Machine shops that load steel blanks into a row of machines often have no crane over the row and no electrical supply beside it, only compressed air. One operator lifts the parts all shift. They need a rail-guided pneumatic lifting manipulator: a trolley on a floor rail, with an arm that carries the weight by air while the operator steers the load with both hands.

A small firm builds about twenty a year, each for one customer. The zone in which the arm may stand while the trolley moves therefore differs by order, and wearing parts must be catalogue items. The arm and the load must turn all round without winding up hoses. If the air fails, everything stays where it is. A hanging part must never be let go, whatever the operator presses.

| Need | Target or limit |
|---|---|
| Load | 35 kg, steel, picked from above by a flat face of 150 × 100 mm or more |
| Duty | one lift a minute, two shifts |
| Reach from column axis to load's turning axis, at any height | at least 1.7 m |
| Pick-up face above floor | from 400 mm or lower to 1,400 mm or higher |
| Top of machine, arm raised | at most 2.5 m |
| Powered travel | at least 1.2 m, at 0.08 m/s |
| Track, with its stops | at most 3.3 m long, 25 mm high |
| Trolley on the floor | at most 2.0 × 1.3 m |
| Mass | at most 850 kg |
| Resisting over tipping moment, any direction | at least 1.3 |
| Hand force to raise or lower | at most 50 N |
| Push on one handle | 250 N |
| Vertical speed, even if the load falls off | about 0.5 m/s |
| Stop after touching a leg | within 25 mm |
| Floor slope | up to 1% |
| Air | 5 to 7 bar, 700 l/min, 10 mm hose |

## Design

## What the load does to a long arm

With its tool, the 35 kg load becomes about 61 kg at the arm's end. I allow 22 kg for the forearm, 16 kg for the elbow carrier and 28 kg for the links. Fully stretched, these put about 2.0 kN m on the column. With the forearm turned sideways, they twist the links with about 0.9 kN m. The cylinder sees (61 + 22 + 16 + 14) × 9.81 = 1,110 N at the tool.

## Four choices

| Question | Taken | Rejected | Why it loses |
|---|---|---|---|
| Guidance | one flat rail, plain wheels on the other side | two rails | the second must lie parallel within 1 mm of flange play a side, on the customer's floor |
| Standing up | ballast | hooks under the rail | with the arm out over the rail, the trolley tips about the rail itself, where hooks have no lever |
| Lifting | parallelogram | carriage on a mast | 2.0 kN m on rollers 300 mm apart is 2 × 6.7 kN; 1% drag costs 130 N of the 50 N allowed |
| Gripping | switchable permanent magnet | suction | four times 35 kg at 0.6 bar needs 22,900 mm²; the face may have 15,000. It also lets go without air |

## A deck that is its own ballast

The deck is a 30 mm plate, 1,580 × 1,026 mm, of about 340 kg after its cut-outs. The track is 916 mm and the wheelbase 990 mm.

- **Arm to the side:** about 600 kg on 0.445 m gives 267 kg m. Against it stand 147 kg m of overhang and 24 from the drive's 520 N press force, a ratio of about 1.55.
- **Arm to the rear:** the press force has its longest lever here, 1.2 m. 300 kg m stands against 141 + 64, about 1.45. This is the worst direction. A 250 N pull on the handle, 1.08 m up, adds 28 kg m and leaves 1.29.

The rail is 60 × 12 mm. Two steel wheels straddle it with 8 mm flanges.

## Arm and balance

The links are 825 mm long and 78 mm apart, the elbow stands 145 mm further out, and the forearm is 1,240 mm. The links swing from 46° down to 53° up.

The cylinder pushes from a point 212 mm below the main pivot to a lug near the outer end of the upper link. There the tool moves 3.76 to 3.98 times as far as the piston over the whole lift. One pressure therefore balances the load to about ±32 N. It is 1,110 × 3.87 / 9,503 mm² = 4.5 bar loaded, and 3.1 bar empty.

- **Upper link, 76.1 × 4 tube:** 29 MPa in torsion. A 15 mm diaphragm at each end leads the twist into the whole wall.
- **Lower link, 30 × 5 tube:** 1,060 N m / (78 mm × cos 53°) = 23 kN of thrust. It buckles at 97 kN.
- **Forearm, 70 × 4 tube:** about 70 MPa at the elbow. Each pick changes this by 33 MPa. If release is held until the whole arm rests on the part, the change is 1,110 N × 1.24 m / 12,950 mm³ = 106 MPa.
- **Pivots:** 25 mm hardened pins in needle bearings. Shims take up the welded forks, so the screws don't pinch them. Pins and bushes made to drawing would leave the customer without a catalogue spare. The arm's pins are therefore stock shafts in whole millimetres, with a thread in each end. The cylinder's bronze bushes are stock sizes too: 25 × 30 × 30 mm at the rod, and two flanged ones of 20 × 26 × 20 mm at the tail.

## What each axis needs and gets

| Axis | Needs | Has |
|---|---|---|
| Travel | 180 N (1.5% rolling, 1% slope) | 400 N from the motor; tyres grip 260 N at a friction of 0.5 |
| Slew, held | 20 N m on the slope | 255 N m brake; bearings take 12.5 kN |
| Lift | 4.3 kN at the rod, ±3% over the lift | 4.4 kN at 4.6 bar, the limit of the load setting; the hand makes up the rest |
| Lift, held | 1,110 N at the tool | rod lock, 5 kN / 3.98 = 1,260 N |
| Elbow, held | 9 N m | 220 N m brake |
| Tool swivel, held | under 1 N m | 65 N m brake |
| Magnet core | to be measured | 290 N on a 24 mm crank |

The travel drive is a 0.1 kW vane motor through 500:1. Its two tyred wheels sit in a swing arm that an air cylinder presses down.

## Pieces and processes

At twenty a year nothing pays for a mould or die. Plates are cut from files, and bearing seats are bored after welding, when the metal has stopped moving.

| Pieces | Material | Process |
|---|---|---|
| Deck, lugs, rib | S235 | plasma or laser, welded, painted |
| Rail, brake discs | stainless 304 | laser; rail ends ground to a ramp |
| Rail wheels, axles, travel drive's pivot pins | C45 | turned |
| Column, head, links, carrier, forearm | S355 | sawn, laser-cut or turned, welded, bored or reamed |
| Slew spindle | 42CrMo4 | turned |
| Cylinder barrel, caps, piston | aluminium 6061-T6 | sawn or turned, bored |
| Tool frame | S235 | sawn, laser-cut, welded |
| Control boxes | DC01 | laser, folded |
| Elbow cover | PA12 | printed |

Bearings, bushes, the arm's pivot pins, seals, valves, calipers, rod lock, magnet, floor wheels, gearmotor and hose reel are bought.

## Air, and never dropping the part

A spring reel on the trolley takes up the hose. A three-passage union under the slew spindle and a seven-passage swivel at the tool let both turn without end. Between them the tubes run through the upper link and the forearm.

The grip valve is bistable, so a lost pilot changes nothing. To release, the operator holds two buttons. The cylinder then bleeds and the load sinks. The magnet switches only after the cylinder's pressure has stayed below the empty-arm setting for a second, which shows that the arm rests on something. The arm's own bottom stop doesn't count, but a handle on a machine's edge does. The magnet must therefore hang in a short slide, with a valve that lets it switch off only while the part pushes it up.

After a loss of air, the rod lock opens only when the cylinder's pressure has been proved.

A cam on the head lets the trolley travel only while the arm stands in a 220° sector. The cam is cut to each order.

## Building and servicing it

The rail is anchored first, then the trolley is set on it. The slew unit is preloaded and plumbed on the bench, and bolted down through 24 mm holes in its disc. Head, cylinder, links, carrier, forearm, swivel and tool follow. A hand hole in the column reaches the union. With its nut and the tool's brake caliper off, the swivel shaft slides out for new O-rings.

## Check against the brief

| Target | Verdict |
|---|---|
| 35 kg, 150 × 100 mm face | met on rating: 150 kg breakaway, 126 × 80 mm poles; thin or rough parts to be tested |
| Duty | missed if release is held each time: 960 lifts a day make 2 million in 2,080 days, for which fillet welds stand 36 to 80 MPa by class, not 106. A thicker forearm root must lower this; then to be tested, with the whole arm set down on the part each time, at the forearm's root weld and the carrier's cross-wall |
| Reach | met: 1.88 m at the top of the lift, where it is least |
| Pick-up height | met: 346 to 1,598 mm |
| Top of machine | met: 2.22 m |
| Travel | met: about 1.34 m before the roller valves at the rail's ends cut the drive, 1.51 m between the buffers; 0.08 m/s by the gearing |
| Track | met: 2.98 m; 22 mm over the stop screws |
| Trolley | met: 1.74 × about 1.15 m, with the air tubes that bow out past the skirt |
| Mass | met by estimate: 700 kg |
| Tipping | 1.45 by estimate, but just missed at 1.29 under a 250 N pull on the handle; to be tested |
| Hand force | 32 N plus the drag of seals and oil damper; to be tested with the magnet slide fitted |
| Handle push | about 57 MPa in the bar, where S235 yields at 235; the clamps hold its 40 N m of twist by friction alone, to be tested |
| Vertical speed | missed: the flow limiter's 390 l/min gives 0.48 m/s at the loaded pressure, but 0.64 at the empty one, and can't hold back air already in the cylinder. An oil damper beside the cylinder, which throttles only near 0.5 m/s, must limit the speed. The head leaves only (176 − 122) / 2 = 27 mm on each side of the cylinder, so the damper's fit is to be checked, and its drag on the hand tested |
| Stop after touch | 18 mm by estimate, but missed from the bumper's hinge upward; to be tested |
| Slope | met at a tyre friction of 0.5; an oily floor to be tested |
| Air | the only supply; flow met on ratings: 390 + 200 l/min. Missed at 5 bar: only 0.2 bar is spare over the start setting, and the 15 m hose takes about 0.4 at that flow. A wider lift cylinder, if it fits the head, must let the setting fall |
| Air failure | holds on rating; to be tested |
| No release in the air | missed while a handle can prop the arm; to be tested on every machine |
| Turning all round, zone by order | met: union and swivel turn without stops, and the cam is cut to order |
| Wearing parts from catalogues | missed for the rail wheels, the brake discs, the travel drive's pivot pins, the bronze guide of the rod that limits the lift, the yoke that turns the magnet's core, and the swivel shaft, slew spindle, elbow hub, piston rod and barrel that seals rub on, which are made to drawing; met for bearings, bushes, the arm's pivot pins, seals, calipers and tyres. The drive's pins must change to catalogue sizes; would the buyer accept the others as stocked spares? |
| Twenty a year | met: no moulds or dies |

Of three weak spots I accept none. The rod lock has only 13% in hand; one for twice the load, 2 × 1,110 N × 3.98 = 8.8 kN, must replace it, and room for its body has to be found. A push on or above the bumper's hinge, 168 mm above the floor, doesn't trip it; the bumper must hang on parallel links, so that a push at any height does. The rearward arm leaves the least stability; about 20 kg more ballast must bring it back over 1.3.

The model below doesn't have these changes yet:

- Release waits for the rod lock, bumper links, oil damper, magnet slide, forearm root, lift cylinder and ballast.
- It also waits for catalogue pins in the travel drive, and for the buyer's answer on the other wearing parts made to drawing.

design.py (build123d, millimetres) builds the pieces and their assembly, and ends with product, the parts list, where each made piece names the folder of its shop programs. Its other words: bodies: what moves as one, the first standing still; joins: how the copies of a body hold; joints: a tree, each at 0 in the pose drawn; stops: copies that meet at the end of a range; loops: pins that close a linkage; couples: gears, screws, belts and cables; followers: pushed along until they touch; springs: their two ends; cables: drawn only; order: each copy with the way it comes from, and how far; show: about six seconds of the product at work; stands: false if it is held, hung or bolted down; mounted: what a wall, door or bench holds; along: threaded on before the wire is fixed; carries: the load of its use; yearly: how many are made in a year; spec: the ratings, loads, sizes and flows of such a product; drives: what moves each axis; tools: tool points with their payload. Part 1 of 7:

FILE: design.py
"""Rail-guided pneumatic lifting manipulator: trolley, slewing head, parallelogram, forearm and magnet tool."""

import math
from functools import cache

from build123d import *


X, Y, Z = Vector(1, 0, 0), Vector(0, 1, 0), Vector(0, 0, 1)
SIDES = (-1, 1)
PITCH = {4: 0.7, 5: 0.8, 6: 1, 8: 1.25, 10: 1.5, 12: 1.75, 16: 2}  # ISO 261 coarse
CLEAR = {4: 4.5, 5: 5.5, 6: 6.6, 8: 9, 10: 11, 12: 13.5, 16: 17.5}  # ISO 273 medium
FINE = 1.5  # pitch of locknuts, rod threads and ports
PLAY = 0.2  # end play at each face of a pivot
REAMED = 0.03  # a reamed hole over its pin
SEATED, PRESSED = 0.015, 0.04  # interference of a ball bearing, and of a roller or needle cup
STRETCH = 1.025  # a rubber plug or grommet over its hole
SMALL_WAY, WAY, LARGE_WAY = 16, 22, 44  # holes for grommets
CLINCH = {4: (5.4, 7.9, 2), 5: (6.4, 8.7, 2), 6: (8.7, 11, 4)}  # shank, body and height of self-clinching nuts
PIPE_D, PIPE_PITCH = 13.157, 1.337  # ISO 228 G1/4
WIDE_WASHER, BONDED_SEAL, PORT_SEAL = (6.4, 18, 1.6), (12.1, 18, 1.5), (8.1, 14, 1)  # ISO 7093 M6, and sealing washers M12 and M8
LEAD_IN, BARREL_LEAD_IN = (2.5, 20), (2, 30)  # length and angle of the cones over which seals are pushed
PAYLOAD = 35  # kg


def ring(diameter, count, z=0, start=0):
    """Points evenly spaced on a circle."""
    return [polar(diameter / 2, start + k * 360 / count, z) for k in range(count)]


def rise(run, angle):
    return run * math.tan(math.radians(angle))


def polar(radius, angle, z=0):
    return (radius * math.cos(math.radians(angle)), radius * math.sin(math.radians(angle)), z)


# Rail
RAIL_X, RAIL_Y, RAIL_LENGTH, RAIL_WIDTH, RAIL_HEIGHT = -120, -471, 2980, 60, 12
RAIL_ANCHORS, RAIL_STOP = (200, 600, 1000), 1440  # from the middle
RAIL_VALVE_Y, RAIL_RAMP = RAIL_Y + 16, (40, 8)  # a roller at each end of the deck runs off the rail, and back, on a ramp of this length and angle
END_BUFFER, END_BUFFER_X, END_BUFFER_STUDS = (64, 50, 20), 644, 18  # under the deck

# Deck, skirts and wheels
DECK_X, DECK_Y, DECK_T, DECK_TOP = 790, 513, 30, 65
DECK_MID = DECK_TOP - DECK_T / 2
SKIRT_T, SKIRT_LENGTH, SKIRT_LOW, SKIRT_TOP = 3, 786, 22, 165
SKIRT_SCREWS, SKIRT_NOTCH = (26, 287, 625, 760), 255
AXLE_X, WHEEL_NOTCH = 495, 113
RAIL_WHEEL_D, RAIL_TREAD_D, RAIL_WHEEL_W = 246, 230, 76
FLOOR_WHEEL_D, FLOOR_WHEEL_W, FLOOR_WHEEL_Y = 250, 50, 445
WHEEL_BEARING, WHEEL_STACK = (25, 52, 15), 64  # 6205, and the length over both
AXLE_D, AXLE_REACH, AXLE_LUG_T, AXLE_LUG_GAP = 35, 215, 15, 13
AXLE_SHOULDER = {-1: RAIL_Y + RAIL_WHEEL_W / 2, 1: FLOOR_WHEEL_Y - WHEEL_STACK / 2}
AXLE_Z = {-1: RAIL_HEIGHT + RAIL_TREAD_D / 2, 1: FLOOR_WHEEL_D / 2}
END_WASHER_D, END_WASHER_T = 32, 4
RIB_Y, RIB_T = 180, 12
LIFTING_AT, LIFTING_T, LIFTING_LUG, LIFTING_SLOT = (692, 352), 20, (144, 94, 78), (64, 30)  # the lug's foot, top and height

# Bumpers
BUMPER_ROD, BUMPER_ROD_D = (808, 168), 16
BUMPER_FOOT, BUMPER_LEAN, BUMPER_HEIGHT, BUMPER_T = (869, 18), 9, 174, 2
BUMPER_HALF = DECK_Y + SKIRT_T + 5.5 + BUMPER_T  # its cheeks swing over the skirt's screws
# Against a leg or a wall the bumper trips after 4 mm and gives 20 more, until it is upright. From 0.08 m/s the trolley stops in 14: 8 while the valves vent, and 6 braking.
BUMPER_SWING, BUMPER_LIP, BUMPER_NOTCH, BUMPER_NOTCH_Z = 15, 16, (376, 508), 15
BRACKET_Y, BRACKET_T, BRACKET_FEET, BRACKET_FOOT = 320, 6, (665, 760), 34
TRIP_T, TRIP_X, TRIP_STOP_X, TRIP_VALVE_Z, TRIP_HALF, TRIP_NOSE = 12, 733, 775, 212, 9, 14
SPRING_X, SPRING_D, SPRING_WIRE, ANCHOR_EYE = 748, 12, 1.4, 9  # two springs hold the bumper out with 4.4 N m; 33 N at its foot pushes it right in
BUMPER_STOP_Y = 300

# Travel drive
TOWER_Y, TOWER_T, TOWER_FEET, TOWER_FOOT = 58, 6, (490, 572), 36
TOWER_PIN, SWING_PIN, PRESS_PIN, DRIVE_PIN_D = (530, 512), (520, 100), (690, 225), 16
DRIVE_X, DRIVE_D, DRIVE_W, DRIVE_Y, DRIVE_NOTCH = 705, 200, 50, 150, (598, 184)
GEARBOX_HALF, GEARBOX_PCD, SWING_T, DRIVE_SHAFT_D, WORM_RISE = 44, 85, 5, 25, 50
KEY = (8, 7, 32)  # DIN 6885 A
PRESS_LENGTH, PRESS_SPACER = math.dist(TOWER_PIN, PRESS_PIN), 30
PRESS_STROKE = (-17, 8)  # the wheels lift 15 and drop 7, so they can raise the front axle by less than its flanges are deep
PRESS_PISTON, PRESS_PORTS = (179, 195), (41, 211)
DRIVE_VALVE, DRIVE_REGULATOR, DRIVE_LIFTER = (530, 335), (610, 265), (545, 185)

# Hose reel and air service
REEL_X, REEL_Z, REEL_D, REEL_NEAR, REEL_W = -80, 395, 450, -370, 115
REEL_FACE, REEL_PCD, REEL_ARM_T, REEL_GUIDE, REEL_GUIDE_ANGLE = -417, 76, 8, 290, 44
POST, POST_SIZE, POST_WALL, POST_TOP, POST_FOOT_T, POST_BOLTS = (-185, -445), 40, 4, 530, 8, 36
SERVICE_Z, SERVICE_BOLTS = 505, 15
HOSE_D, HOSE_Y, FAIRLEAD_X, FAIRLEAD_BOLTS = 17, -398, 245, 45
TUBE_HOLE = (-215, -190)

# Column
FOOT, FOOT_T, SHIM_T, FOOT_BOLTS = 340, 20, 15, 135
COLUMN_D, COLUMN_WALL, COLUMN_LOW, COLUMN_TOP = 150, 6, DECK_TOP + SHIM_T + FOOT_T, 733
FLANGE_D, FLANGE_T, FLANGE_PCD, SOCKET_D = 220, 15, 190, 24
CONDUIT_Z, CONDUIT_ANGLE = 645, 30
HAND_HOLE, HAND_HOLE_Z = 90, 590  # to reach the union
BOX_X, BOX_Y, BOX_Z, BOX_SIZE, BOX_LID, BOX_WALL = 91, 57, 475, (240, 190, 95), 20, 3
BOX_PLATE_T, BOX_BARS, BOX_BOLTS, BOX_LID_BOLTS = 6, (425, 540), (88, 62), (108, 83)
STRIP_T, VALVE_PLATE_T, MANIFOLD_X, CUT_OFF_X, SHUTTLE_AT = 8, 6, 25, -52, (60, 44)
BOX_PORTS, BOX_SIGNALS, BOX_SIGNAL_Z, BOX_CONDUIT = (-40, 0, 40), (-45, -15, 15, 45), 56, (-20, 42)
STRAP_D, COLUMN_STRAPS, STRAP_ANGLE, SADDLE_T, MAIN_VALVE_Z = 8, (488, 514), 165, 5, 420

# Slew
SLEW_D, SLEW_LOW, SLEW_TOP, SLEW_COLLAR = 114, 675, 890, 130
SLEW_BEARING, SLEW_SEATS, SLEW_SEAL = (60, 95, 23), (723, 857), (75, 95, 8)  # 32012 X
SLEW_NUT, SLEW_BORE, SLEW_NECK, SLEW_BOLT_PCD = (60, 80, 11), 34.5, 100, 80  # KM 12
DISC_T, SLEW_DISC_D, SLEW_DISC_PCD, PEG_PCD = 8, 280, 113, 230
UNION_THREAD, UNION_D, UNION_LENGTH, UNION_LINK_T, UNION_LINK_ENDS = 36, 60, 80, 2, (52.25, -39)
SLEW_STRAPS, SECTOR_VALVE_X = (792, 816), 157
CAM_IN, CAM_OUT, CAM_Z, CAM_T, CAM_SECTOR, SPARE_PEG = 148, 188, 852, 10, (-98, 122), (180, -48)
CAM_RAMP = (16, 20)  # length and angle, under each end of the cam
CALIPER_HALF, CALIPER_HEIGHT, CALIPER_BOLTS, CALIPER_CAN = 24, 34, [(14, side * 15) for side in SIDES], (44, 60, -12)  # the can's diameter, end and axis
SLEW_CALIPER_ANGLE, CALIPER_BRACKET_BOLTS = 95, [(x, z) for x in (-32, 6) for z in (964, 1002)]

# Head: x toward the elbow, y along the pivots
SLEW_ANGLE = -90
HEAD_X, HEAD_Y, HEAD_T, HEAD_LOW, HEAD_BASE_T, HEAD_TOP = 80, 88, 10, 928, 20, 1400
HEAD_FLOOR, HEAD_OUT = HEAD_LOW + HEAD_BASE_T, HEAD_Y + HEAD_T
HEAD_BACK_T = 15
PIVOT_Z, PIVOT_BOSS_T, PIN_D = 1352, 8, 25
LUG_Y, LUG_T, LUG_R, KEEPER_ARM = 23, 12, 22, 36
HANGERS = {-1: -5, 1: -75}
TANK, TANK_D, TANK_LOW, TANK_TOP = (-50, -197), 150, 1075, 1420
TANK_FEET, TANK_FOOT_T, TANK_BOLTS = (1195, 1305), 6, (40, 64)
CABINET, CABINET_T, CABINET_LOW, DOOR_T, DOOR_RIM = (395, 205, 120), 2.5, 1005, 1.5, 20
CABINET_BOLTS, DOOR_BOLTS = [(y, z) for y in (60, 10) for z in (1035, 1375)], 70
HEAD_WAY, TANK_WAY_X, TANK_WAY_Z = (30, 1075), -45, 1010
RELIEF_AT = (-TANK_D / 2 - 10, 0, 1250)
CABINET_VALVES, CABINET_REGULATORS = [(x, y) for y in (68, 26) for x in (-148, -62, 72)] + [(-148, -16), (72, -16), (35, -62)], [(150, -30), (150, 45), (-35, -42)]
CABINET_UNITS, CABINET_PORTS, BLEED_AT = [(5, 50), (15, -10)], [(95, -70), (-165, -60)], (140, -68)

# Parallelogram
LINK, LINK_GAP, DROOP, LIFT_RANGE = 825, 78, 20, (-46, 53)  # the range is from level
UPPER_D, UPPER_WALL, UPPER_RISE, UPPER_SPAN = 76.1, 4, 10, (50, LINK - 95)
LOWER_D, LOWER_WALL, LOWER_BOSS_D, UPPER_BOSS_D = 30, 5, 42, 50
CHEEK_T, HEAD_CHEEK_T = 10, 12
DIAPHRAGM_T, DIAPHRAGM_TOP, BUNDLE_WAY, ELBOW_WAY = 15, 52, (0, 22), (23, 6)  # the ways lie across and above the tube's axis
CHEEK_OUT, HEAD_CHEEK_OUT = UPPER_D / 2 + CHEEK_T, UPPER_D / 2 + HEAD_CHEEK_T
NEEDLE, THRUST = (25, 32, 20), (26, 44, 1.5)  # HN 2520, packed with grease, and the thrust washer that closes its boss
PACK = (25.1, 35, 1)  # DIN 988 shims, chosen from 0 to 2 thick to suit the fork as welded
EYE, RAM_PIN_D, ROD_END_W = (757, -138), 20, 25
LOCK_STUD, LOCK_AT, LOCK_Y, LOCK_ROD_D, LOCK_EYE_W, LOCK_EYE_REACH = (100, -6), (100, 1170), 73, 12, 16, 50  # ISO 12240-4 rod end, series K
LOCK_SHOULDER, LOCK_RELIEF = (32, 27, 10), (9.4, 3)  # the stud's collar, with the width across and the length of its flats
LOCK_HALF, LOCK_FLAT, LOCK_BACK, TRUNNION_D, TRUNNION_BOSS = 18, 15, 10, 20, (36, 15)  # the guide, on its ear of the head
STRIKER_OUT, STRIKER_HEAD = 23, 18  # the head of a screw in the far cheek presses the bottom valve

# Lift cylinder: z from its rear pivot
RAM_AT = (4, 1140)  # here the ratio of tool to piston travel stays within 3% of 3.87
BORE, BARREL_D, BARREL_SPAN, CAP, CAP_T, CAP_BAR, SPIGOT, TIE = 110, 120, (60, 442), 122, 20, 170, 10, 48
NOSE_D, NOSE, ROD_D, PISTON, CUSHION_T, PORT_X, PORT_D = 72, 44, 25, 36, 2, 45, 12
NOSE_PILOT, NOSE_PCD, LOCK_CAN, CAP_GROOVE, OVERSPEED = (40, 4), 56, (40, 84), (4, 7.3), 16
TAIL_D, TAIL_W, TAIL_BUSH_D, ROD_BUSH = 60, 38, 26, (30, 30)
TAIL_FLANGED = (20, 32, 3)  # a tail bush's length, and its flange's diameter and thickness
ROD_END_REACH, ROD_THREAD = 77, 20  # ISO 8139 rod end
PISTON_THREAD, PISTON_RECESS, ROD_SEAT, STUD_THREAD, STUD_THREADS, STUD_COLLAR = 12, 14, 8, 16, (20, 39), 4


def on_link(point, angle):
    """Where a point of the upper link lies in the head, with the link raised by angle."""
    turn = math.radians(angle)
    return (point[0] * math.cos(turn) - point[1] * math.sin(turn), PIVOT_Z + point[0] * math.sin(turn) + point[1] * math.cos(turn))


RAM_LENGTH, RAM_SHORTEST, RAM_LONGEST = (math.dist(RAM_AT, on_link(EYE, angle)) for angle in (-DROOP, *LIFT_RANGE))
PISTON_Z = BARREL_SPAN[0] + SPIGOT + CUSHION_T + RAM_LENGTH - RAM_SHORTEST
ROD_TOP = round(RAM_SHORTEST - ROD_END_REACH - 14 - STUD_COLLAR - BARREL_SPAN[0] - SPIGOT - CUSHION_T)
LOCK_LENGTH, LOCK_SHORTEST, LOCK_LONGEST = (math.dist(LOCK_AT, on_link(LOCK_STUD, angle)) for angle in (-DROOP, *LIFT_RANGE))
LOCK_ROD_START, LOCK_ROD_LENGTH, LOCK_THREADS = 30, 355, (36, 200)  # on the long thread the nuts bring the top of the lift down as far as level
LOCK_NUTS = 353  # parked here, at the rod's end, they leave the whole lift

# Elbow: from the outer pivot of the upper link
CARRIER_Y, CARRIER_T, CARRIER_TOP, CARRIER_FLOOR, CARRIER_NOSE = 52, 10, 66, -32, 206
WEB_X, WEB_T = 65, 15
ELBOW_X, ELBOW_D, ELBOW_LOW = 145, 95, -60
ELBOW_BEARING, ELBOW_SEATS, ELBOW_SEAL, ELBOW_NUT = (45, 75, 20), (-40, 36), (55, 75, 8), (45, 65, 10)  # 32009 X, KM 9
ELBOW_DISC_D, ELBOW_DISC_Z, ELBOW_DISC_PCD, ELBOW_CALIPER_ANGLE = 244, 70, 102, 122
ELBOW_ANGLE, ELBOW_SWING = 140, 150
ELBOW_BUFFER, ELBOW_POST_T, ELBOW_POST_TOP = (12.5, 36, 36), 20, 112  # one on each side, more than 25 clear of the hub's finger and of the upper link
ELBOW_PAD, ELBOW_POST_Y = ((-10, 62), (32, CARRIER_TOP)), CARRIER_Y + CARRIER_T + 1.5 * ELBOW_POST_T  # the pad's limits in x and z
COVER_T, COVER_BOLT, COVER_LOW_BOLT, SHELF_T, BRAKE_WAY = 3, (98, -49), -25, 15, (52, 16)
COVER_KNEE, COVER_CHIN, COVER_RIM = (112, -118), -72, (1.5, 8)  # a raised rim of this height and width follows its lower edge
HUB_D, HUB_TOP, HUB_BORE, HUB_WAY, HUB_FLANGE_D, HUB_FLANGE_T = 80, 185, 56, 22, 124, 8
HUB_BOLTS = [polar(ELBOW_DISC_PCD / 2, side * 90 + turn) for side in SIDES for turn in (-25, 25)]

# Forearm
FOREARM, FOREARM_Z, FOREARM_D, FOREARM_WALL, FOREARM_END = 1240, 130, 70, 4, 1090
SLEEVE_D, SLEEVE_START, END_PLATE_T, GUSSET_Y, GUSSET_T, TAB_X = 88, 85, 12, 52, 6, 1005
WRIST_Z, WRIST_T, HOOD_BOLT, HOOD_T = 146, 10, (1134, 173), 2.5
ELBOW_POST_X = ELBOW_X + ELBOW_POST_Y / rise(1, ELBOW_SWING) - (SLEEVE_D + ELBOW_BUFFER[1]) / 2 / math.sin(math.radians(ELBOW_SWING))

# Tool swivel: z from the tool flange
SWIVEL_D, SWIVEL_LOW, SWIVEL_TOP, SWIVEL_PCD, SWIVEL_DISC_D = 100, 24, 134, 80, 168
SWIVEL_BEARING, SWIVEL_NUT = (35, 62, 14), (25, 38, 7)  # 6007 below, 6205 and KM 5 above
SWIVEL_SEAT = SWIVEL_BEARING[0] - 0.03  # a sliding seat, oiled: the tool's load turns with the shaft, so only the 6007's outer ring is pressed
SWIVEL_BALL, SWIVEL_BALL_PCD = 7.9, sum(SWIVEL_BEARING[:2]) / 2  # the 6007's balls
PASSAGES = ("release", "load", "free", "feed", "forward", "back", "set down")  # from the lowest; the last runs up the middle
AIR_LEVELS, AIR_PCD, AIR_D, AIR_RECESS = [49 + 10 * k for k in range(len(PASSAGES))], 20, 7.5, (32, 16)
AIR_MOUTHS = [*ring(AIR_PCD, len(PASSAGES) - 1, AIR_RECESS[1]), (0, 0, AIR_RECESS[1])]
SEAL_LAND, AIR_GROOVE, PORT_FLAT = 33, 1, SWIVEL_D / 2 - 1  # the land passes through the bearing without touching it
ORING_LEVELS, SWIVEL_BANDS = [AIR_LEVELS[0] - 5] + [z + 5 for z in AIR_LEVELS], (54, 104)
TOOL_FLANGE_D, TOOL_FLANGE_T, TOOL_PCD, OILER_ANGLE = 90, 12, 74, -62
TOOL_BOLTS = [polar(TOOL_PCD / 2, side * 90 + turn) for side in SIDES for turn in (-25, 25)]
FEED_Z, FEED_ANGLE = AIR_LEVELS[PASSAGES.index("feed")], 12
PILOT_LEVELS = [z for z in AIR_LEVELS if z != FEED_Z]

# Tool: x toward the handles, z from the tool flange
TOOL_ANGLE = -50
NECK_D, NECK_WALL, NECK_FLANGE_T, TOOL_BASE_Z, TOOL_BASE_T, NECK_HOLE_Z = 45, 4, 10, -82, 8, -56
BEAM, BEAM_WALL, BEAM_Z, BEAM_END, LEG_X, LEG_LOW, HANGER_T = 40, 3, -145, 306, -128, -345, 6
BEAM_BOLTS, LEG_BOLTS, BOLT_SLEEVE_D = [(-22, -137.5), (0, -146), (195, -143), (265, -143)], [(-133, -308), (-123, -330)], 12
BEAM_SHIM = (9, 15, 1)  # the beam has this play on each side; DIN 988 shims, chosen from 0 to 2 thick, fill the fork as welded and painted
FORK_HALF = BEAM / 2 + BEAM_SHIM[2]
TOOL_CALIPER_ANGLE, TOOL_CALIPER_Z = 245, SWIVEL_LOW - DISC_T / 2
TRAY_X, TRAY_HALF, TRAY_HEIGHT, TRAY_T, TRAY_SLOPE, LID_T, LID_TOP, LID_LAP = (90, 336), 156, 56, 2.5, 60, 1.5, 46, 14
TRAY_BOLTS = [(x, side * 45) for x in (115, 280) for side in SIDES]
TRAY_VALVES, TRAY_CONDUIT, LID_BOLTS, LID_SIDE_BOLT = [(145, 120), (205, 30), (145, 78)], (205, -56), 110, 295
BUTTONS, GAUGE, KNOB, INDICATORS, INDICATOR_D = (-105, 60), (30, 6), (-25, 2), [(-42, 32), (-12, 32)], 12
STOP_BUTTON, GRIP_BUTTON = (262, 12), (262, -59)  # on the far side, by the operator's right hand
PANEL_D, PANEL_BACK = 22, 28  # IEC 60947-5-1 panel hole, and how deep the units stand behind it
NOSE_T, BAR_X, BAR_Z, BAR_HALF, BAR_LOW, BAR_D, BAR_WALL, BAR_BEND, GRIP = 8, 336, -122, 220, -405, 25, 2.5, 40, (33, 245)
CLAMP_Y, CLAMP_BOLTS, GUARD_T, PENDANT_Z, PENDANT_GLAND = 52, 20, 4, -255, (45, 25)
UNDER_T, UNDER_VALVES, LEVER_VALVE = 8, [(182, 0), (234, 0)], (286, 0)
MAGNET_X, MAGNET_HALF, MAGNET_TOP, MAGNET_HEIGHT, CORE_D = (-188, -62), 40, -370, 55, 40
CORE_Z, MAGNET_BOLTS = MAGNET_TOP - MAGNET_HEIGHT / 2, [(x, y) for x in (-174, -100) for y in (-26, 0)]
CRANK, CRANK_T, CRANK_X, CRANK_SQUARE, CRANK_PIN_D = 24, 6, -60, 10, 8
GRIP_STROKE = 2 * CRANK * math.sin(math.radians(45))
GRIP_X, GRIP_Y, GRIP_Z, GRIP_SIZE, GRIP_BOLTS, GRIP_PORTS = -46, -22, -312, (44, 62), (14, 48), (10, 52)  # the rod stands in line with the crank pin
GRIP_TIP, GRIP_THREAD, YOKE_T, YOKE_HALF, SHIELD_T, SHIELD_X = -10, 16, 15, 12, 3, -20
FEELER_AT, FEELER_OUT = (-100, -342), 5  # its valve is behind the bracket; it runs down through the far pole, and stands out of the pole face

# Bought valves: length, width, height, and the distance between their two M4 screws
VALVE, REGULATOR, LIMIT_VALVE, MANIFOLD = (70, 32, 25, 32), (50, 50, 45, 38), (26, 44, 20, 16), (122, 22, 25, 106)
ROLLER_D, ROLLER_REACH, ROLLER_TRAVEL, OVERTRAVEL, VALVE_SLOT = 19, 24, 4, 3, 6  # a limit valve switches after 1.5, and is set on slots
PLUNGER_REACH, PLUNGER_TRAVEL, STEM_D, STEM_Z = 8, 2.5, 7, 7
FITTING, TWIN = 5, (4.5, 16)  # how far a push-in fitting stands out; half the pitch of a twin fitting's mouths, and its height
PILOT_EXHAUST = (12, 26)  # diameter and length
SMALL_PIPE_D, SMALL_PIPE_PITCH = 9.728, 0.907  # ISO 228 G1/8
BOX_PORT_Z = BOX_WALL + VALVE_PLATE_T + VALVE[2] / 2


def on_top(x, y, tube_d=4, size=VALVE):
    return (x, y, size[2]), Z, tube_d


def in_end(side, y, tube_d=4, size=VALVE):
    return (side * size[0] / 2, y, size[2] / 2), side * X, tube_d


def in_side(side, x, tube_d=4, size=VALVE):
    return (x, side * size[1] / 2, size[2] / 2), side * Y, tube_d


# The push-in ports of each valve: place, direction and tube. Each takes one tube or one twin fitting; exhausts are silenced inside.
PORTS = {
    "Main valve": {"in": in_end(1, 0, 10, REGULATOR), "out": in_end(-1, 0, 10, REGULATOR)},
    "Manifold": {**{name: in_side(1, x, d, MANIFOLD) for name, x, d in zip(("in", "travel", "press"), BOX_PORTS, (10, 10, 6))}, "arm": in_side(-1, 0, 8, MANIFOLD)},
    "Cut-off valve": {"in": in_end(1, 0, 10), "out": in_end(-1, 0, 10), "pilot": on_top(27, 8)},
    "Shuttle valve": {"forward": on_top(-27, 0), "back": on_top(27, 0), "out": on_top(0, 8)},
    "Travel valve": {"in": on_top(-27, 8, 10), "first": in_side(1, -8, 10), "second": in_side(1, 8, 10), "forward": in_end(-1, 0), "back": in_end(1, 0)},
    "Press regulator": {"in": in_end(-1, 0, 6, REGULATOR), "out": in_end(1, 0, 6, REGULATOR)},
    "Press valve": {"in": in_end(1, 0, 6), "down": in_end(-1, 8, 6), "up": in_end(-1, -8, 6)},
    "Live tee": {"in": on_top(27, -8, 8), "check": on_top(-27, -8, 8), "charge": on_top(-27, 8)},
    "Non-return valve": {"in": on_top(27, 0, 8), "out": on_top(-27, 0, 8)},
    "Tank manifold": {"in": on_top(27, -8, 8), "tank": on_top(-27, 8, 8), "relay": on_top(-27, -8, 8), "no load": on_top(27, 8), "feed": on_top(0, -8)},
    "Charge valve": {"in": on_top(27, 8), "pilot": on_top(27, -8), "out": on_top(-27, 8)},
    "Proving valve": {"in": on_top(-27, 8), "out": on_top(-27, -8), "hold": on_top(0, 8), "set": on_top(27, 8), "sense": on_top(27, -8)},
    "Creep valve": {"in": on_top(27, -8, 10), "out": on_top(-27, 8, 10), "pilot": on_top(0, 8), "bleed": on_top(27, 8)},
    "Timer valve": {"in": on_top(27, 8), "pilot": on_top(27, -8), "out": on_top(-27, 8)},
    "Pilot manifold": {"in": on_top(-27, -8), 1: on_top(-27, 8), 2: on_top(0, -8), 3: on_top(27, -8), 4: on_top(27, 8)},
    "Selector valve": {"no load": on_top(27, -8), "load": on_top(27, 8), "out": on_top(-27, 0)},
    "Balance regulator": {"in": on_top(-17, -17, 4, REGULATOR), "out": on_top(17, -17, 4, REGULATOR)},
    "Relay": {"in": on_top(-17, -17, 8, REGULATOR), "out": on_top(17, -17, 10, REGULATOR), "pilot": on_top(17, 17, 4, REGULATOR)},
    "Tool manifold": {"in": on_top(-27, -8), "stop": on_top(-27, 8), "grip": on_top(27, -8)},
    "Two-hand valve": {"left": on_top(27, -8), "right": on_top(27, 8), "out": on_top(-27, 0)},
    "Grip valve": {"in": in_end(-1, 0), "on": on_top(-27, 0), "off": on_top(27, 0), "extend": in_side(-1, -8), "retract": in_side(-1, 8)},
    "Delay valve": {"in": in_end(-1, -8), "pilot": in_end(-1, 8), "out": on_top(27, 0)},
    "Brake valve": {"in": in_end(-1, 0), "out": in_end(1, 0)},
}


# Features that many pieces use
def outline(plane, points):
    """A closed outline; a third number rounds that corner."""
    with BuildSketch(plane) as sketch:
        Polygon(*[point[:2] for point in points], align=None)
        for point in points:
            if len(point) > 2:
                fillet(sketch.vertices().sort_by_distance((*point[:2], 0))[0], point[2])
    return sketch.sketch


def section(*points):
    """The half section of a turned piece, as (diameter, z); a third number chamfers that corner."""
    with BuildSketch(Plane.XZ) as sketch:
        Polygon(*[(point[0] / 2, point[1]) for point in points], align=None)
        for point in points:
            if len(point) > 2:
                chamfer(sketch.vertices().sort_by_distance((point[0] / 2, point[1], 0))[0], point[2])
    return sketch.sketch


def folded(plane, points, t):
    """The section of bent sheet that lies left of the line through points; inside radius 1.25 t."""
    path = [Vector(*point) for point in points]
    ways = [(b - a).normalized() for a, b in zip(path, path[1:])]
    near, far = [], []
    for point, before, after in zip(path, [ways[0], *ways], [*ways, ways[-1]]):
        across = Z.cross(before + after) * (t / (1 + before.dot(after)))
        turn = before.cross(after).Z
        radii = ((), ()) if abs(turn) < 1e-6 else ((2.25 * t,), (1.25 * t,))[:: 1 if turn > 0 else -1]
        near.append((point.X, point.Y, *radii[0]))
        far.append((point.X + across.X, point.Y + across.Y, *radii[1]))
    return outline(plane, near + far[::-1])


def block(xs, ys, zs, radius=0, along=Axis.Z, mode=Mode.ADD):
    """A block between the given limits, with the edges along one axis rounded."""
    (x0, x1), (y0, y1), (z0, z1) = sorted(xs), sorted(ys), sorted(zs)
    shape = Solid.make_box(x1 - x0, y1 - y0, z1 - z0, Plane((x0, y0, z0)))
    add(shape.fillet(radius, shape.edges().filter_by(along)) if radius else shape, mode=mode)


def both(half):
    return (-half, half)


def boss(points, way, d, length, mode=Mode.ADD):
    """Round bosses that rise from the points along way."""
    with Locations(*[Plane(point, z_dir=way) for point in points]):
        Cylinder(d / 2, length, align=(Align.CENTER, Align.CENTER, Align.MIN), mode=mode)


def holes(points, way, d, depth):
    """Holes that enter at the points and run along way."""
    boss(points, way, d, depth, Mode.SUBTRACT)


def sink(points, way, *profile):
    """Holes of a turned profile, given as (diameter, depth)."""
    tool = Solid.revolve(section((0, 0), *profile).face(), 360, Axis.Z)
    with Locations(*[Plane(point, z_dir=way) for point in points]):
        add(tool, mode=Mode.SUBTRACT)


def tapped(points, way, d, depth, pitch=None):
    """Blind threads, drilled two pitches deeper."""
    pitch = pitch or PITCH[d]
    core, end = round(d - pitch, 2), depth + 2 * pitch
    sink(points, way, (d, 0), (d, depth), (core, depth), (core, end), (0, end + 0.3 * core))


def countersunk(points, way, d, depth):
    """Through holes for ISO 10642 heads."""
    head = 2.24 * d
    sink(points, way, (head, 0), (CLEAR[d], (head - CLEAR[d]) / 2), (CLEAR[d], depth), (0, depth))


def hexagon(across, z, height):
    with BuildSketch(Plane.XY.offset(z)) as sketch:
        RegularPolygon(across / 2, 6, major_radius=False)
    extrude(sketch.sketch, height)


def upright(points, t):
    """A plate in the XZ plane, centred on y = 0."""
    extrude(outline(Plane.XZ, points), t / 2, both=True)


def pierce(points, d, t):
    """Holes through an upright plate."""
    holes([(x, -t / 2, z) for x, z in points], Y, d, t)


def tube(d, wall, z0, z1):
    revolve(section((d - 2 * wall, z0), (d, z0), (d, z1), (d - 2 * wall, z1)), Axis.Z)


def square_tube(size, wall, z0, z1):
    block(both(size / 2), both(size / 2), (z0, z1), 2 * wall)
    block(both(size / 2 - wall), both(size / 2 - wall), (z0, z1), wall, mode=Mode.SUBTRACT)


def pan(length, width, depth, t, drop=0):
    """A folded pan on z = 0, with relieved and nearly closed corners; its end walls are lower by drop."""
    relief = 2.25 * t + 0.5
    for plane, span, across, top in ((Plane.XZ, length, width, depth - drop), (Plane.YZ, width, length, depth)):
        extrude(folded(plane, [(-span / 2, top), (-span / 2, 0), (span / 2, 0), (span / 2, top)], t), across / 2 - relief, both=True)
    for side in SIDES:
        block((side * length / 2, side * (length / 2 - t)), both(width / 2 - t - 0.3), (relief + t, depth - drop))
        block(both(length / 2 - t - 0.3 - drop), (side * width / 2, side * (width / 2 - t)), (relief + t, depth))


def valve_bolts(size, centres=((0, 0),)):
    """The two screws of valves that stand at the centres, with their length along x."""
    return [(x + side * size[3] / 2, y) for x, y in centres for side in SIDES]


def level(points, z):
    return [(x, y, z) for x, y, *_ in points]


def corners(x, y):
    return [(i * x, j * y) for i in SIDES for j in SIDES]


def caliper_bolts(disc, angle, centre=0):
    """Where the screws of a caliper lie that straddles this disc at this angle."""
    spots = [Vector(disc / 2 + x, y).rotate(Axis.Z, angle) for x, y in CALIPER_BOLTS]
    return [(centre + spot.X, spot.Y) for spot in spots]


# Rail and trolley
RAIL_TIP_HEIGHT = RAIL_HEIGHT - rise(*RAIL_RAMP)


def make_rail():
    half, tip = RAIL_WIDTH / 2, RAIL_LENGTH / 2
    end = [(tip - 45, -half), (tip, -12, 3), (tip, 12, 3), (tip - 45, half)]
    with BuildPart() as rail:
        extrude(outline(Plane.XY, [(side * x, side * y, *radius) for side in SIDES for x, y, *radius in end]), RAIL_HEIGHT)
        for side in SIDES:
            extrude(outline(Plane.XZ, [(side * (tip - RAIL_RAMP[0]), RAIL_HEIGHT), (side * tip, RAIL_TIP_HEIGHT), (side * tip, RAIL_HEIGHT)]), half, both=True, mode=Mode.SUBTRACT)
        countersunk([(side * x, 0, RAIL_HEIGHT) for side in SIDES for x in RAIL_ANCHORS], -Z, 10, RAIL_HEIGHT)
        holes([(x, 0, 0) for x in both(RAIL_STOP)], Z, 10, RAIL_HEIGHT)
    return rail.part


def make_end_buffer():
    """Rubber in shear between two steel plates; the end of the lower one meets the rail's stop square. It takes 4 J and the drive's push in 6 mm."""
    length, width, height = END_BUFFER
    with BuildPart() as buffer:
        for zs, waist in (((-4, 0), 0), ((8 - height, -4), 2), ((-height, 8 - height), 0)):
            block(both(length / 2 - waist), both(width / 2 - waist), zs, 2)
        boss([(x, 0, 0) for x in both(END_BUFFER_STUDS)], Z, 8, DECK_T + 10)
    return buffer.part


BRACKET_BOLTS = [(end * x, side * (BRACKET_Y - BRACKET_FOOT)) for end in SIDES for side in SIDES for x in BRACKET_FEET]
TOWER_BOLTS = [(x, side * (TOWER_Y + TOWER_FOOT)) for side in SIDES for x in TOWER_FEET]
POST_FOOT_BOLTS = [(POST[0] + x, POST[1] + y) for x, y in corners(POST_BOLTS, POST_BOLTS)]
RAIL_VALVE_Z = RAIL_HEIGHT + ROLLER_REACH + LIMIT_VALVE[1] / 2
BUFFER_STUDS = [(end * END_BUFFER_X + x, RAIL_Y) for end in SIDES for x in both(END_BUFFER_STUDS)]
TRIP_Y = BRACKET_Y + PLAY + TRIP_T / 2
FAIRLEAD_FEET = [(FAIRLEAD_X, HOSE_Y + side * FAIRLEAD_BOLTS) for side in SIDES]


def make_deck():
    """The ballast plate that carries everything."""
    zs = (DECK_TOP - DECK_T, DECK_TOP)
    with BuildPart() as deck:
        block(both(DECK_X), both(DECK_Y), zs, 8)
        for end, side in corners(1, 1):
            block((end * AXLE_X - WHEEL_NOTCH, end * AXLE_X + WHEEL_NOTCH), (AXLE_SHOULDER[side] - side * 5, side * (DECK_Y + 20)), zs, 8, mode=Mode.SUBTRACT)
        block((DRIVE_NOTCH[0], DECK_X + 20), both(DRIVE_NOTCH[1]), zs, 8, mode=Mode.SUBTRACT)
        block((FAIRLEAD_X + 18, FAIRLEAD_X + 118), (HOSE_Y - 24, HOSE_Y + 24), zs, 15, mode=Mode.SUBTRACT)  # hose slot
        block((TUBE_HOLE[0] - 24, TUBE_HOLE[0] + 24), (TUBE_HOLE[1] - 60, TUBE_HOLE[1] + 24), zs, 15, mode=Mode.SUBTRACT)
        holes(level(corners(FOOT_BOLTS, FOOT_BOLTS), DECK_TOP), -Z, 16, DECK_T)
        holes(level(BUFFER_STUDS, DECK_TOP), -Z, CLEAR[8], DECK_T)
        tapped(level(TOWER_BOLTS, DECK_TOP), -Z, 10, 18)
        tapped(level(corners(SPRING_X, TRIP_Y), DECK_TOP), -Z, 6, 11)
        tapped(level(BRACKET_BOLTS + POST_FOOT_BOLTS + FAIRLEAD_FEET, DECK_TOP), -Z, 8, 17)
        for side in SIDES:
            tapped([(end * x, side * DECK_Y, DECK_MID) for end in SIDES for x in SKIRT_SCREWS], -side * Y, 8, 17)
            tapped([(side * DECK_X, y, DECK_MID) for y in both(BUMPER_STOP_Y)], -side * X, 10, 20)
            tapped([(side * DECK_X, y, z) for y, z in valve_bolts(LIMIT_VALVE, [(RAIL_VALVE_Y, RAIL_VALVE_Z)])], -side * X, 4, 8)
    return deck.part


def axle_lug(side, bore):
    height = AXLE_Z[side] - DECK_TOP
    with BuildPart() as lug:
        upright([(-55, -height), (55, -height), (28, 32, 20), (-28, 32, 20)], AXLE_LUG_T)
        pierce([(0, 0)], bore + 0.3, AXLE_LUG_T)
    return lug.part


def make_rail_outer_lug():
    return axle_lug(-1, AXLE_D)


def make_rail_inner_lug():
    return axle_lug(-1, WHEEL_BEARING[0])


def make_floor_outer_lug():
    return axle_lug(1, AXLE_D)


def make_floor_inner_lug():
    return axle_lug(1, WHEEL_BEARING[0])


def make_deck_rib():
    with BuildPart() as rib:
        upright([(0, 0), (250, 0), (250, 15), (135, 170, 15), (0, 170, 15)], RIB_T)
    return rib.part


def make_lifting_lug():
    """One at each corner of the deck takes a shackle."""
    foot, top, height = LIFTING_LUG
    with BuildPart() as lug:
        upright([(-foot / 2, 0), (foot / 2, 0), (top / 2, height, 8), (-top / 2, height, 8)], LIFTING_T)
        with BuildSketch(Plane.XZ), Locations((0, height / 2)):
            SlotOverall(*LIFTING_SLOT)
        extrude(amount=LIFTING_T, both=True, mode=Mode.SUBTRACT)
    return lug.part


def make_axle():
    d, tip, root = WHEEL_BEARING[0], WHEEL_STACK - 0.5, AXLE_LUG_T - AXLE_REACH
    with BuildPart() as axle:
        revolve(section((0, 0.5 - AXLE_REACH), (d, 0.5 - AXLE_REACH, 1), (d, root), (AXLE_D, root, 1), (AXLE_D, 0, 1.5), (d, 0), (d, tip, 1), (0, tip)), Axis.Z)
        tapped([(0, 0, tip)], -Z, 10, 19)
        tapped([(0, 0, 0.5 - AXLE_REACH)], Z, 10, 19)
    return axle.part


def make_rail_wheel():
    """Two flanges straddle the rail."""
    seat, width = WHEEL_BEARING[1] - SEATED, WHEEL_BEARING[2]
    flange, inner = (RAIL_WHEEL_W - RAIL_WIDTH) / 2 - 1, WHEEL_STACK - width
    with BuildPart() as wheel:
        revolve(section((seat, 0, 0.5), (RAIL_WHEEL_D, 0, 2), (RAIL_WHEEL_D, flange), (RAIL_TREAD_D, flange), (RAIL_TREAD_D, RAIL_WHEEL_W - flange), (RAIL_WHEEL_D, RAIL_WHEEL_W - flange),
                        (RAIL_WHEEL_D, RAIL_WHEEL_W, 2), (seat, RAIL_WHEEL_W, 0.5), (seat, inner), (46, inner), (46, width), (seat, width)), Axis.Z)
    return wheel.part


def make_floor_wheel():
    seat, width = WHEEL_BEARING[1] - SEATED, WHEEL_BEARING[2]
    rim, near, far, mid = FLOOR_WHEEL_D - 28, (WHEEL_STACK - FLOOR_WHEEL_W) / 2, (WHEEL_STACK + FLOOR_WHEEL_W) / 2, WHEEL_STACK / 2
    with BuildPart() as wheel:
        revolve(section((seat, 0), (76, 0, 2), (80, mid - 6), (rim - 22, mid - 6), (rim - 16, near), (rim, near), (rim, far), (rim - 16, far), (rim - 22, mid + 6), (80, mid + 6), (76, WHEEL_STACK, 2),
                        (seat, WHEEL_STACK), (seat, WHEEL_STACK - width), (46, WHEEL_STACK - width), (46, width), (seat, width)), Axis.Z)
        holes(ring(140, 5), Z, 36, WHEEL_STACK)
    return wheel.part


def make_floor_tyre():
    near, far = (WHEEL_STACK - FLOOR_WHEEL_W) / 2, (WHEEL_STACK + FLOOR_WHEEL_W) / 2
    with BuildPart() as tyre:
        revolve(section((FLOOR_WHEEL_D - 28, near), (FLOOR_WHEEL_D, near, 4), (FLOOR_WHEEL_D, far, 4), (FLOOR_WHEEL_D - 28, far)), Axis.Z)
    return tyre.part


def spacer(bore, d, length):
    with BuildPart() as part:
        revolve(section((bore, 0), (d, 0, 0.5), (d, length, 0.5), (bore, length)), Axis.Z)
    return part.part


def make_wheel_spacer():
    return spacer(WHEEL_BEARING[0] + 0.5, 32, WHEEL_STACK - 2 * WHEEL_BEARING[2])


def make_end_washer():
    with BuildPart() as washer:
        boss([(0, 0, 0)], Z, END_WASHER_D, END_WASHER_T)
        holes([(0, 0, 0)], Z, CLEAR[10], END_WASHER_T)
    return washer.part


def make_skirt():
    with BuildPart() as skirt:
        upright([(1, SKIRT_LOW, 2), (SKIRT_LENGTH, SKIRT_LOW, 2), (SKIRT_LENGTH, SKIRT_TOP, 2), (1, SKIRT_TOP, 2)], SKIRT_T)
        pierce([(x, DECK_MID) for x in SKIRT_SCREWS], CLEAR[8], SKIRT_T)
    return skirt.part


def make_notched_skirt():
    """The air line passes under it, clear of the rail."""
    with BuildPart() as skirt:
        add(make_skirt())
        block((SKIRT_NOTCH - 18, SKIRT_NOTCH + 18), both(SKIRT_T), (0, DECK_TOP - DECK_T + 2), 8, Axis.Y, Mode.SUBTRACT)
    return skirt.part


def make_bumper():
    """Its face stands on the z axis; the cheeks and the lips fold toward -x."""
    relief, cheek = 2.25 * BUMPER_T + 0.5, 78
    rod = Vector(BUMPER_ROD[0] - BUMPER_FOOT[0], 0, BUMPER_ROD[1] - BUMPER_FOOT[1]).rotate(Axis.Y, BUMPER_LEAN)
    with BuildPart() as bumper:
        extrude(folded(Plane.XY, [(-cheek, -BUMPER_HALF), (0, -BUMPER_HALF), (0, BUMPER_HALF), (-cheek, BUMPER_HALF)], BUMPER_T), BUMPER_HEIGHT - relief)
        extrude(folded(Plane.XZ, [(0, 20), (0, BUMPER_HEIGHT), (-BUMPER_LIP, BUMPER_HEIGHT)], BUMPER_T), BUMPER_HALF - relief, both=True)
        block((-BUMPER_T, 0), both(BUMPER_NOTCH[0] + 10), (0, 9), mode=Mode.SUBTRACT)
        extrude(folded(Plane.XZ, [(-BUMPER_LIP, 0), (0, 0), (0, 20)], BUMPER_T), BUMPER_NOTCH[0], both=True)
        extrude(outline(Plane.XZ, [(-cheek, 0), (-30, 0), (-cheek, 12)]), BUMPER_HALF, both=True, mode=Mode.SUBTRACT)
        extrude(outline(Plane.XZ, [(-cheek, 14), (-60, BUMPER_HEIGHT), (-cheek, BUMPER_HEIGHT)]), BUMPER_HALF, both=True, mode=Mode.SUBTRACT)
        for side in SIDES:  # for the hose and the rail's stop
            block((-BUMPER_T, 0), [side * y for y in BUMPER_NOTCH], (-10, BUMPER_NOTCH_Z), 4, Axis.X, Mode.SUBTRACT)
        holes([(rod.X, -BUMPER_HALF, rod.Z)], Y, CLEAR[8], 2 * BUMPER_HALF)
    return bumper.part


def make_bumper_rod():
    half = BUMPER_HALF - BUMPER_T
    with BuildPart() as rod:
        boss([(0, 0, -half)], Z, BUMPER_ROD_D, 2 * half)
        for side in SIDES:
            tapped([(0, 0, side * half)], -side * Z, 8, 17)
    return rod.part


def footed_plate(profile, t, span, foot):
    """A plate between y = 0 and t that stands on the deck on a foot folded toward +y."""
    extrude(folded(Plane.YZ.offset(span[0]), [(0, DECK_TOP + 4 * t), (0, DECK_TOP), (foot + 16, DECK_TOP)], t), span[1] - span[0])
    extrude(outline(Plane.XZ, profile), -t)


def make_bumper_bracket():
    (x, z), span, low = BUMPER_ROD, (BRACKET_FEET[0] - 20, BRACKET_FEET[1] + 20), DECK_TOP + 3 * BRACKET_T
    with BuildPart() as bracket:
        footed_plate([(span[0], low), (span[1], low), (span[1], 130), (x + 17, z - 16, 10), (x + 17, z + 11, 10), (TRIP_X, 272, 20), (span[0] + 25, 272, 20), (span[0], 200)], BRACKET_T, span, BRACKET_FOOT)
        holes([(x, 0, z)], Y, BUMPER_ROD_D + 0.3, BRACKET_T)
        holes([(TRIP_STOP_X, 0, z - TRIP_HALF - 5)], Y, 6, BRACKET_T)
        holes([(TRIP_X, 0, TRIP_VALVE_Z + up) for up in both(LIMIT_VALVE[3] / 2)], Y, 4, BRACKET_T)
        holes([(foot, BRACKET_FOOT, DECK_TOP) for foot in BRACKET_FEET], Z, CLEAR[8], BRACKET_T)
    return bracket.part


def make_mirrored_bracket():
    with BuildPart() as bracket:
        add(make_bumper_bracket())
        mirror(about=Plane.XZ, mode=Mode.REPLACE)
    return bracket.part


def make_trip_lever():
    """Set on the bumper's rod. Its spring holds it on a stop screw, where its nose keeps the valve open; a push on the bumper takes the nose away."""
    eye, face, top = SPRING_X - BUMPER_ROD[0], TRIP_X + LIMIT_VALVE[1] / 2 + PLUNGER_REACH - BUMPER_ROD[0], TRIP_VALVE_Z - BUMPER_ROD[1] + 6
    with BuildPart() as lever:
        upright([(eye - 8, -TRIP_HALF, 3), (-24, -TRIP_HALF), (-14, -16), (16, -16, 14), (16, 16, 6), (-14, 16), (-24, TRIP_HALF), (face + TRIP_NOSE, TRIP_HALF, 3), (face + TRIP_NOSE, top, 8), (face, top, 2),
                 (face, TRIP_HALF, 3), (eye - 8, TRIP_HALF, 3)], TRIP_T)
        pierce([(0, 0)], BUMPER_ROD_D + REAMED, TRIP_T)
        holes([(0, 0, 16)], -Z, 6, 16)
        holes([(eye, 0, -TRIP_HALF)], Z, 6, 2 * TRIP_HALF)
    return lever.part


def bumper_back(swing, z):
    """The x of the bumper's inner face at this height, when it is pushed in by swing."""
    arm = Vector(BUMPER_FOOT[0] - BUMPER_ROD[0], 0, BUMPER_FOOT[1] - BUMPER_ROD[1]) - X.rotate(Axis.Y, -BUMPER_LEAN) * BUMPER_T
    foot = arm.rotate(Axis.Y, swing)
    return BUMPER_ROD[0] + foot.X - (z - BUMPER_ROD[1] - foot.Z) * math.tan(math.radians(BUMPER_LEAN - swing))


def make_spring_anchor():
    with BuildPart() as anchor:
        revolve(section((0, -8), (6, -8, 0.5), (6, 0), (0, 0)), Axis.Z)
        hexagon(10, 0, 4)
        block(both(1), both(4), (0, ANCHOR_EYE + 4), 3, Axis.X)
        holes([(-1, 0, ANCHOR_EYE - 1)], X, SPRING_WIRE + 2.2, 2)
    return anchor.part

SPRING_LENGTH = BUMPER_ROD[1] - TRIP_HALF - DECK_TOP - 2 * ANCHOR_EYE  # 76; it is 50 long when free


def make_bumper_spring():
    """From loop to loop."""
    radius = (SPRING_D - SPRING_WIRE) / 2
    with BuildPart() as spring:
        tube(SPRING_D, SPRING_WIRE, 2 * radius - 1, SPRING_LENGTH - 2 * radius + 1)
        for z, inward in ((radius, 1), (SPRING_LENGTH - radius, -1)):
            with Locations(Plane((0, 0, z), z_dir=Y)):
                Torus(radius, SPRING_WIRE / 2)
            block(both(radius), both(SPRING_WIRE / 4), (z + inward * (radius - 0.5), z + inward * (radius + 1)))
    return spring.part


# Travel drive
def make_tower_plate():
    (x, z), span, low = TOWER_PIN, (TOWER_FEET[0] - 18, TOWER_FEET[1] + 18), DECK_TOP + 3 * TOWER_T
    with BuildPart() as plate:
        footed_plate([(span[0], low), (DRIVE_X - 22, low), (DRIVE_X - 22, 140, 20), (DRIVE_X + 22, 140, 20), (DRIVE_X + 22, low), (788, low, 5), (788, 130, 10), (x + 12, z + 24, 18), (x - 24, z + 24, 18), (span[0], 290)],
                     TOWER_T, span, TOWER_FOOT)
        holes([(pin[0], 0, pin[1]) for pin in (TOWER_PIN, SWING_PIN)], Y, DRIVE_PIN_D + 0.2, TOWER_T)
        holes([(bolt, 0, height) for bolt, height in valve_bolts(VALVE, [DRIVE_VALVE, DRIVE_LIFTER]) + valve_bolts(REGULATOR, [DRIVE_REGULATOR])], Y, 4, TOWER_T)
        holes([(foot, TOWER_FOOT, DECK_TOP) for foot in TOWER_FEET], Z, CLEAR[10], TOWER_T)
    return plate.part


def make_near_tower_plate():
    with BuildPart() as plate:
        add(make_tower_plate())
        mirror(about=Plane.XZ, mode=Mode.REPLACE)
    return plate.part


GEARBOX_BOLTS = [(x, y) for x, y, _ in ring(GEARBOX_PCD, 4, start=45)]


def make_swing_plate():
    """About the drive shaft."""
    pivot, eye = [(x - DRIVE_X, z - DRIVE_D / 2) for x, z in (SWING_PIN, PRESS_PIN)]
    with BuildPart() as plate:
        upright([(pivot[0] - 20, -20, 18), (-90, -20), (-50, -48, 10), (50, -48, 10), (50, 70, 20), (eye[0] + 18, eye[1] + 20, 15), (eye[0] - 18, eye[1] + 20, 15), (-100, 40, 40), (pivot[0] - 20, 20, 18)], SWING_T)
        pierce([pivot, eye], DRIVE_PIN_D + 0.2, SWING_T)
        pierce(GEARBOX_BOLTS, CLEAR[8], SWING_T)
        pierce([(0, 0)], 40, SWING_T)
    return plate.part


def clipped_pin(half):
    """With a groove for a DIN 6799 12 clip just outside each face."""
    groove, end = half + PLAY + 1.35, half + 6
    with BuildPart() as pin:
        revolve(section((0, -end), (DRIVE_PIN_D, -end, 1), (DRIVE_PIN_D, -groove), (12, -groove), (12, -half - PLAY), (DRIVE_PIN_D, -half - PLAY),
                        (DRIVE_PIN_D, half + PLAY), (12, half + PLAY), (12, groove), (DRIVE_PIN_D, groove), (DRIVE_PIN_D, end, 1), (0, end)), Axis.Z)
    return pin.part


def make_tower_pin():
    return clipped_pin(TOWER_Y + TOWER_T)


def make_press_pin():
    return clipped_pin(GEARBOX_HALF + SWING_T)


def make_swing_spacer():
    return spacer(DRIVE_PIN_D + 0.25, 25, TOWER_Y - GEARBOX_HALF - SWING_T - PLAY)


def make_press_spacer():
    return spacer(DRIVE_PIN_D + 0.25, 25, PRESS_SPACER)


def make_gearmotor():
    """A vane motor with a spring brake and a planetary stage, on a size 50 worm reducer; about its output shaft."""
    with BuildPart() as case:
        block(both(60), both(GEARBOX_HALF), (-60, 85), 14, Axis.Y)
        boss([(-60, 0, WORM_RISE)], -X, 70, 20)
        boss([(-80, 0, WORM_RISE)], -X, 82, 12)
        boss([(-92, 0, WORM_RISE)], -X, 70, 110)
        boss([(-180, side * 12, WORM_RISE + 25) for side in SIDES], Z, 17, 24)
        holes([(0, -GEARBOX_HALF, 0)], Y, DRIVE_SHAFT_D + 0.06, 2 * GEARBOX_HALF)
        holes([(0, -15, 0)], Y, 80.4, 30)
        for side in SIDES:
            holes([(x, side * GEARBOX_HALF, z) for x, z in GEARBOX_BOLTS], -side * Y, 8, 16)
    return case.part


def make_drive_shaft():
    hub, end = DRIVE_Y - DRIVE_W / 2, DRIVE_Y + DRIVE_W / 2 - 0.5
    with BuildPart() as shaft:
        revolve(section((0, -end), (DRIVE_SHAFT_D, -end, 1), (DRIVE_SHAFT_D, -hub), (30, -hub), (30, -GEARBOX_HALF - 1), (DRIVE_SHAFT_D, -GEARBOX_HALF - 1), (DRIVE_SHAFT_D, -14.9), (80, -14.9),
                        (80, 14.9), (DRIVE_SHAFT_D, 14.9), (DRIVE_SHAFT_D, GEARBOX_HALF + 1), (30, GEARBOX_HALF + 1), (30, hub), (DRIVE_SHAFT_D, hub), (DRIVE_SHAFT_D, end, 1), (0, end)), Axis.Z)
        for side in SIDES:
            block((DRIVE_SHAFT_D / 2 - 4, DRIVE_SHAFT_D), both(KEY[0] / 2), (side * DRIVE_Y - KEY[2] / 2, side * DRIVE_Y + KEY[2] / 2), 3.9, Axis.X, Mode.SUBTRACT)
            holes([(0, 0, side * end)], -side * Z, 10, 22)
    return shaft.part


def make_drive_key():
    with BuildPart() as key:
        block((DRIVE_SHAFT_D / 2 - 4, DRIVE_SHAFT_D / 2 - 4 + KEY[1]), both(KEY[0] / 2), both(KEY[2] / 2), 3.9, Axis.X)
    return key.part


def make_drive_wheel():
    half, rim = DRIVE_W / 2, DRIVE_D - 56
    with BuildPart() as wheel:
        revolve(section((DRIVE_SHAFT_D + REAMED, -half, 1), (50, -half), (54, -8), (rim - 16, -8), (rim - 12, -half), (rim, -half),
                        (rim, half), (rim - 12, half), (rim - 16, 8), (54, 8), (50, half), (DRIVE_SHAFT_D + REAMED, half, 1)), Axis.Z)
        block((0, DRIVE_SHAFT_D / 2 + 3.3), both(KEY[0] / 2 + 0.02), both(half), mode=Mode.SUBTRACT)
    return wheel.part


def make_drive_tyre():
    with BuildPart() as tyre:
        revolve(section((DRIVE_D - 56, -DRIVE_W / 2), (DRIVE_D, -DRIVE_W / 2, 4), (DRIVE_D, DRIVE_W / 2, 4), (DRIVE_D - 56, DRIVE_W / 2)), Axis.Z)
    return tyre.part
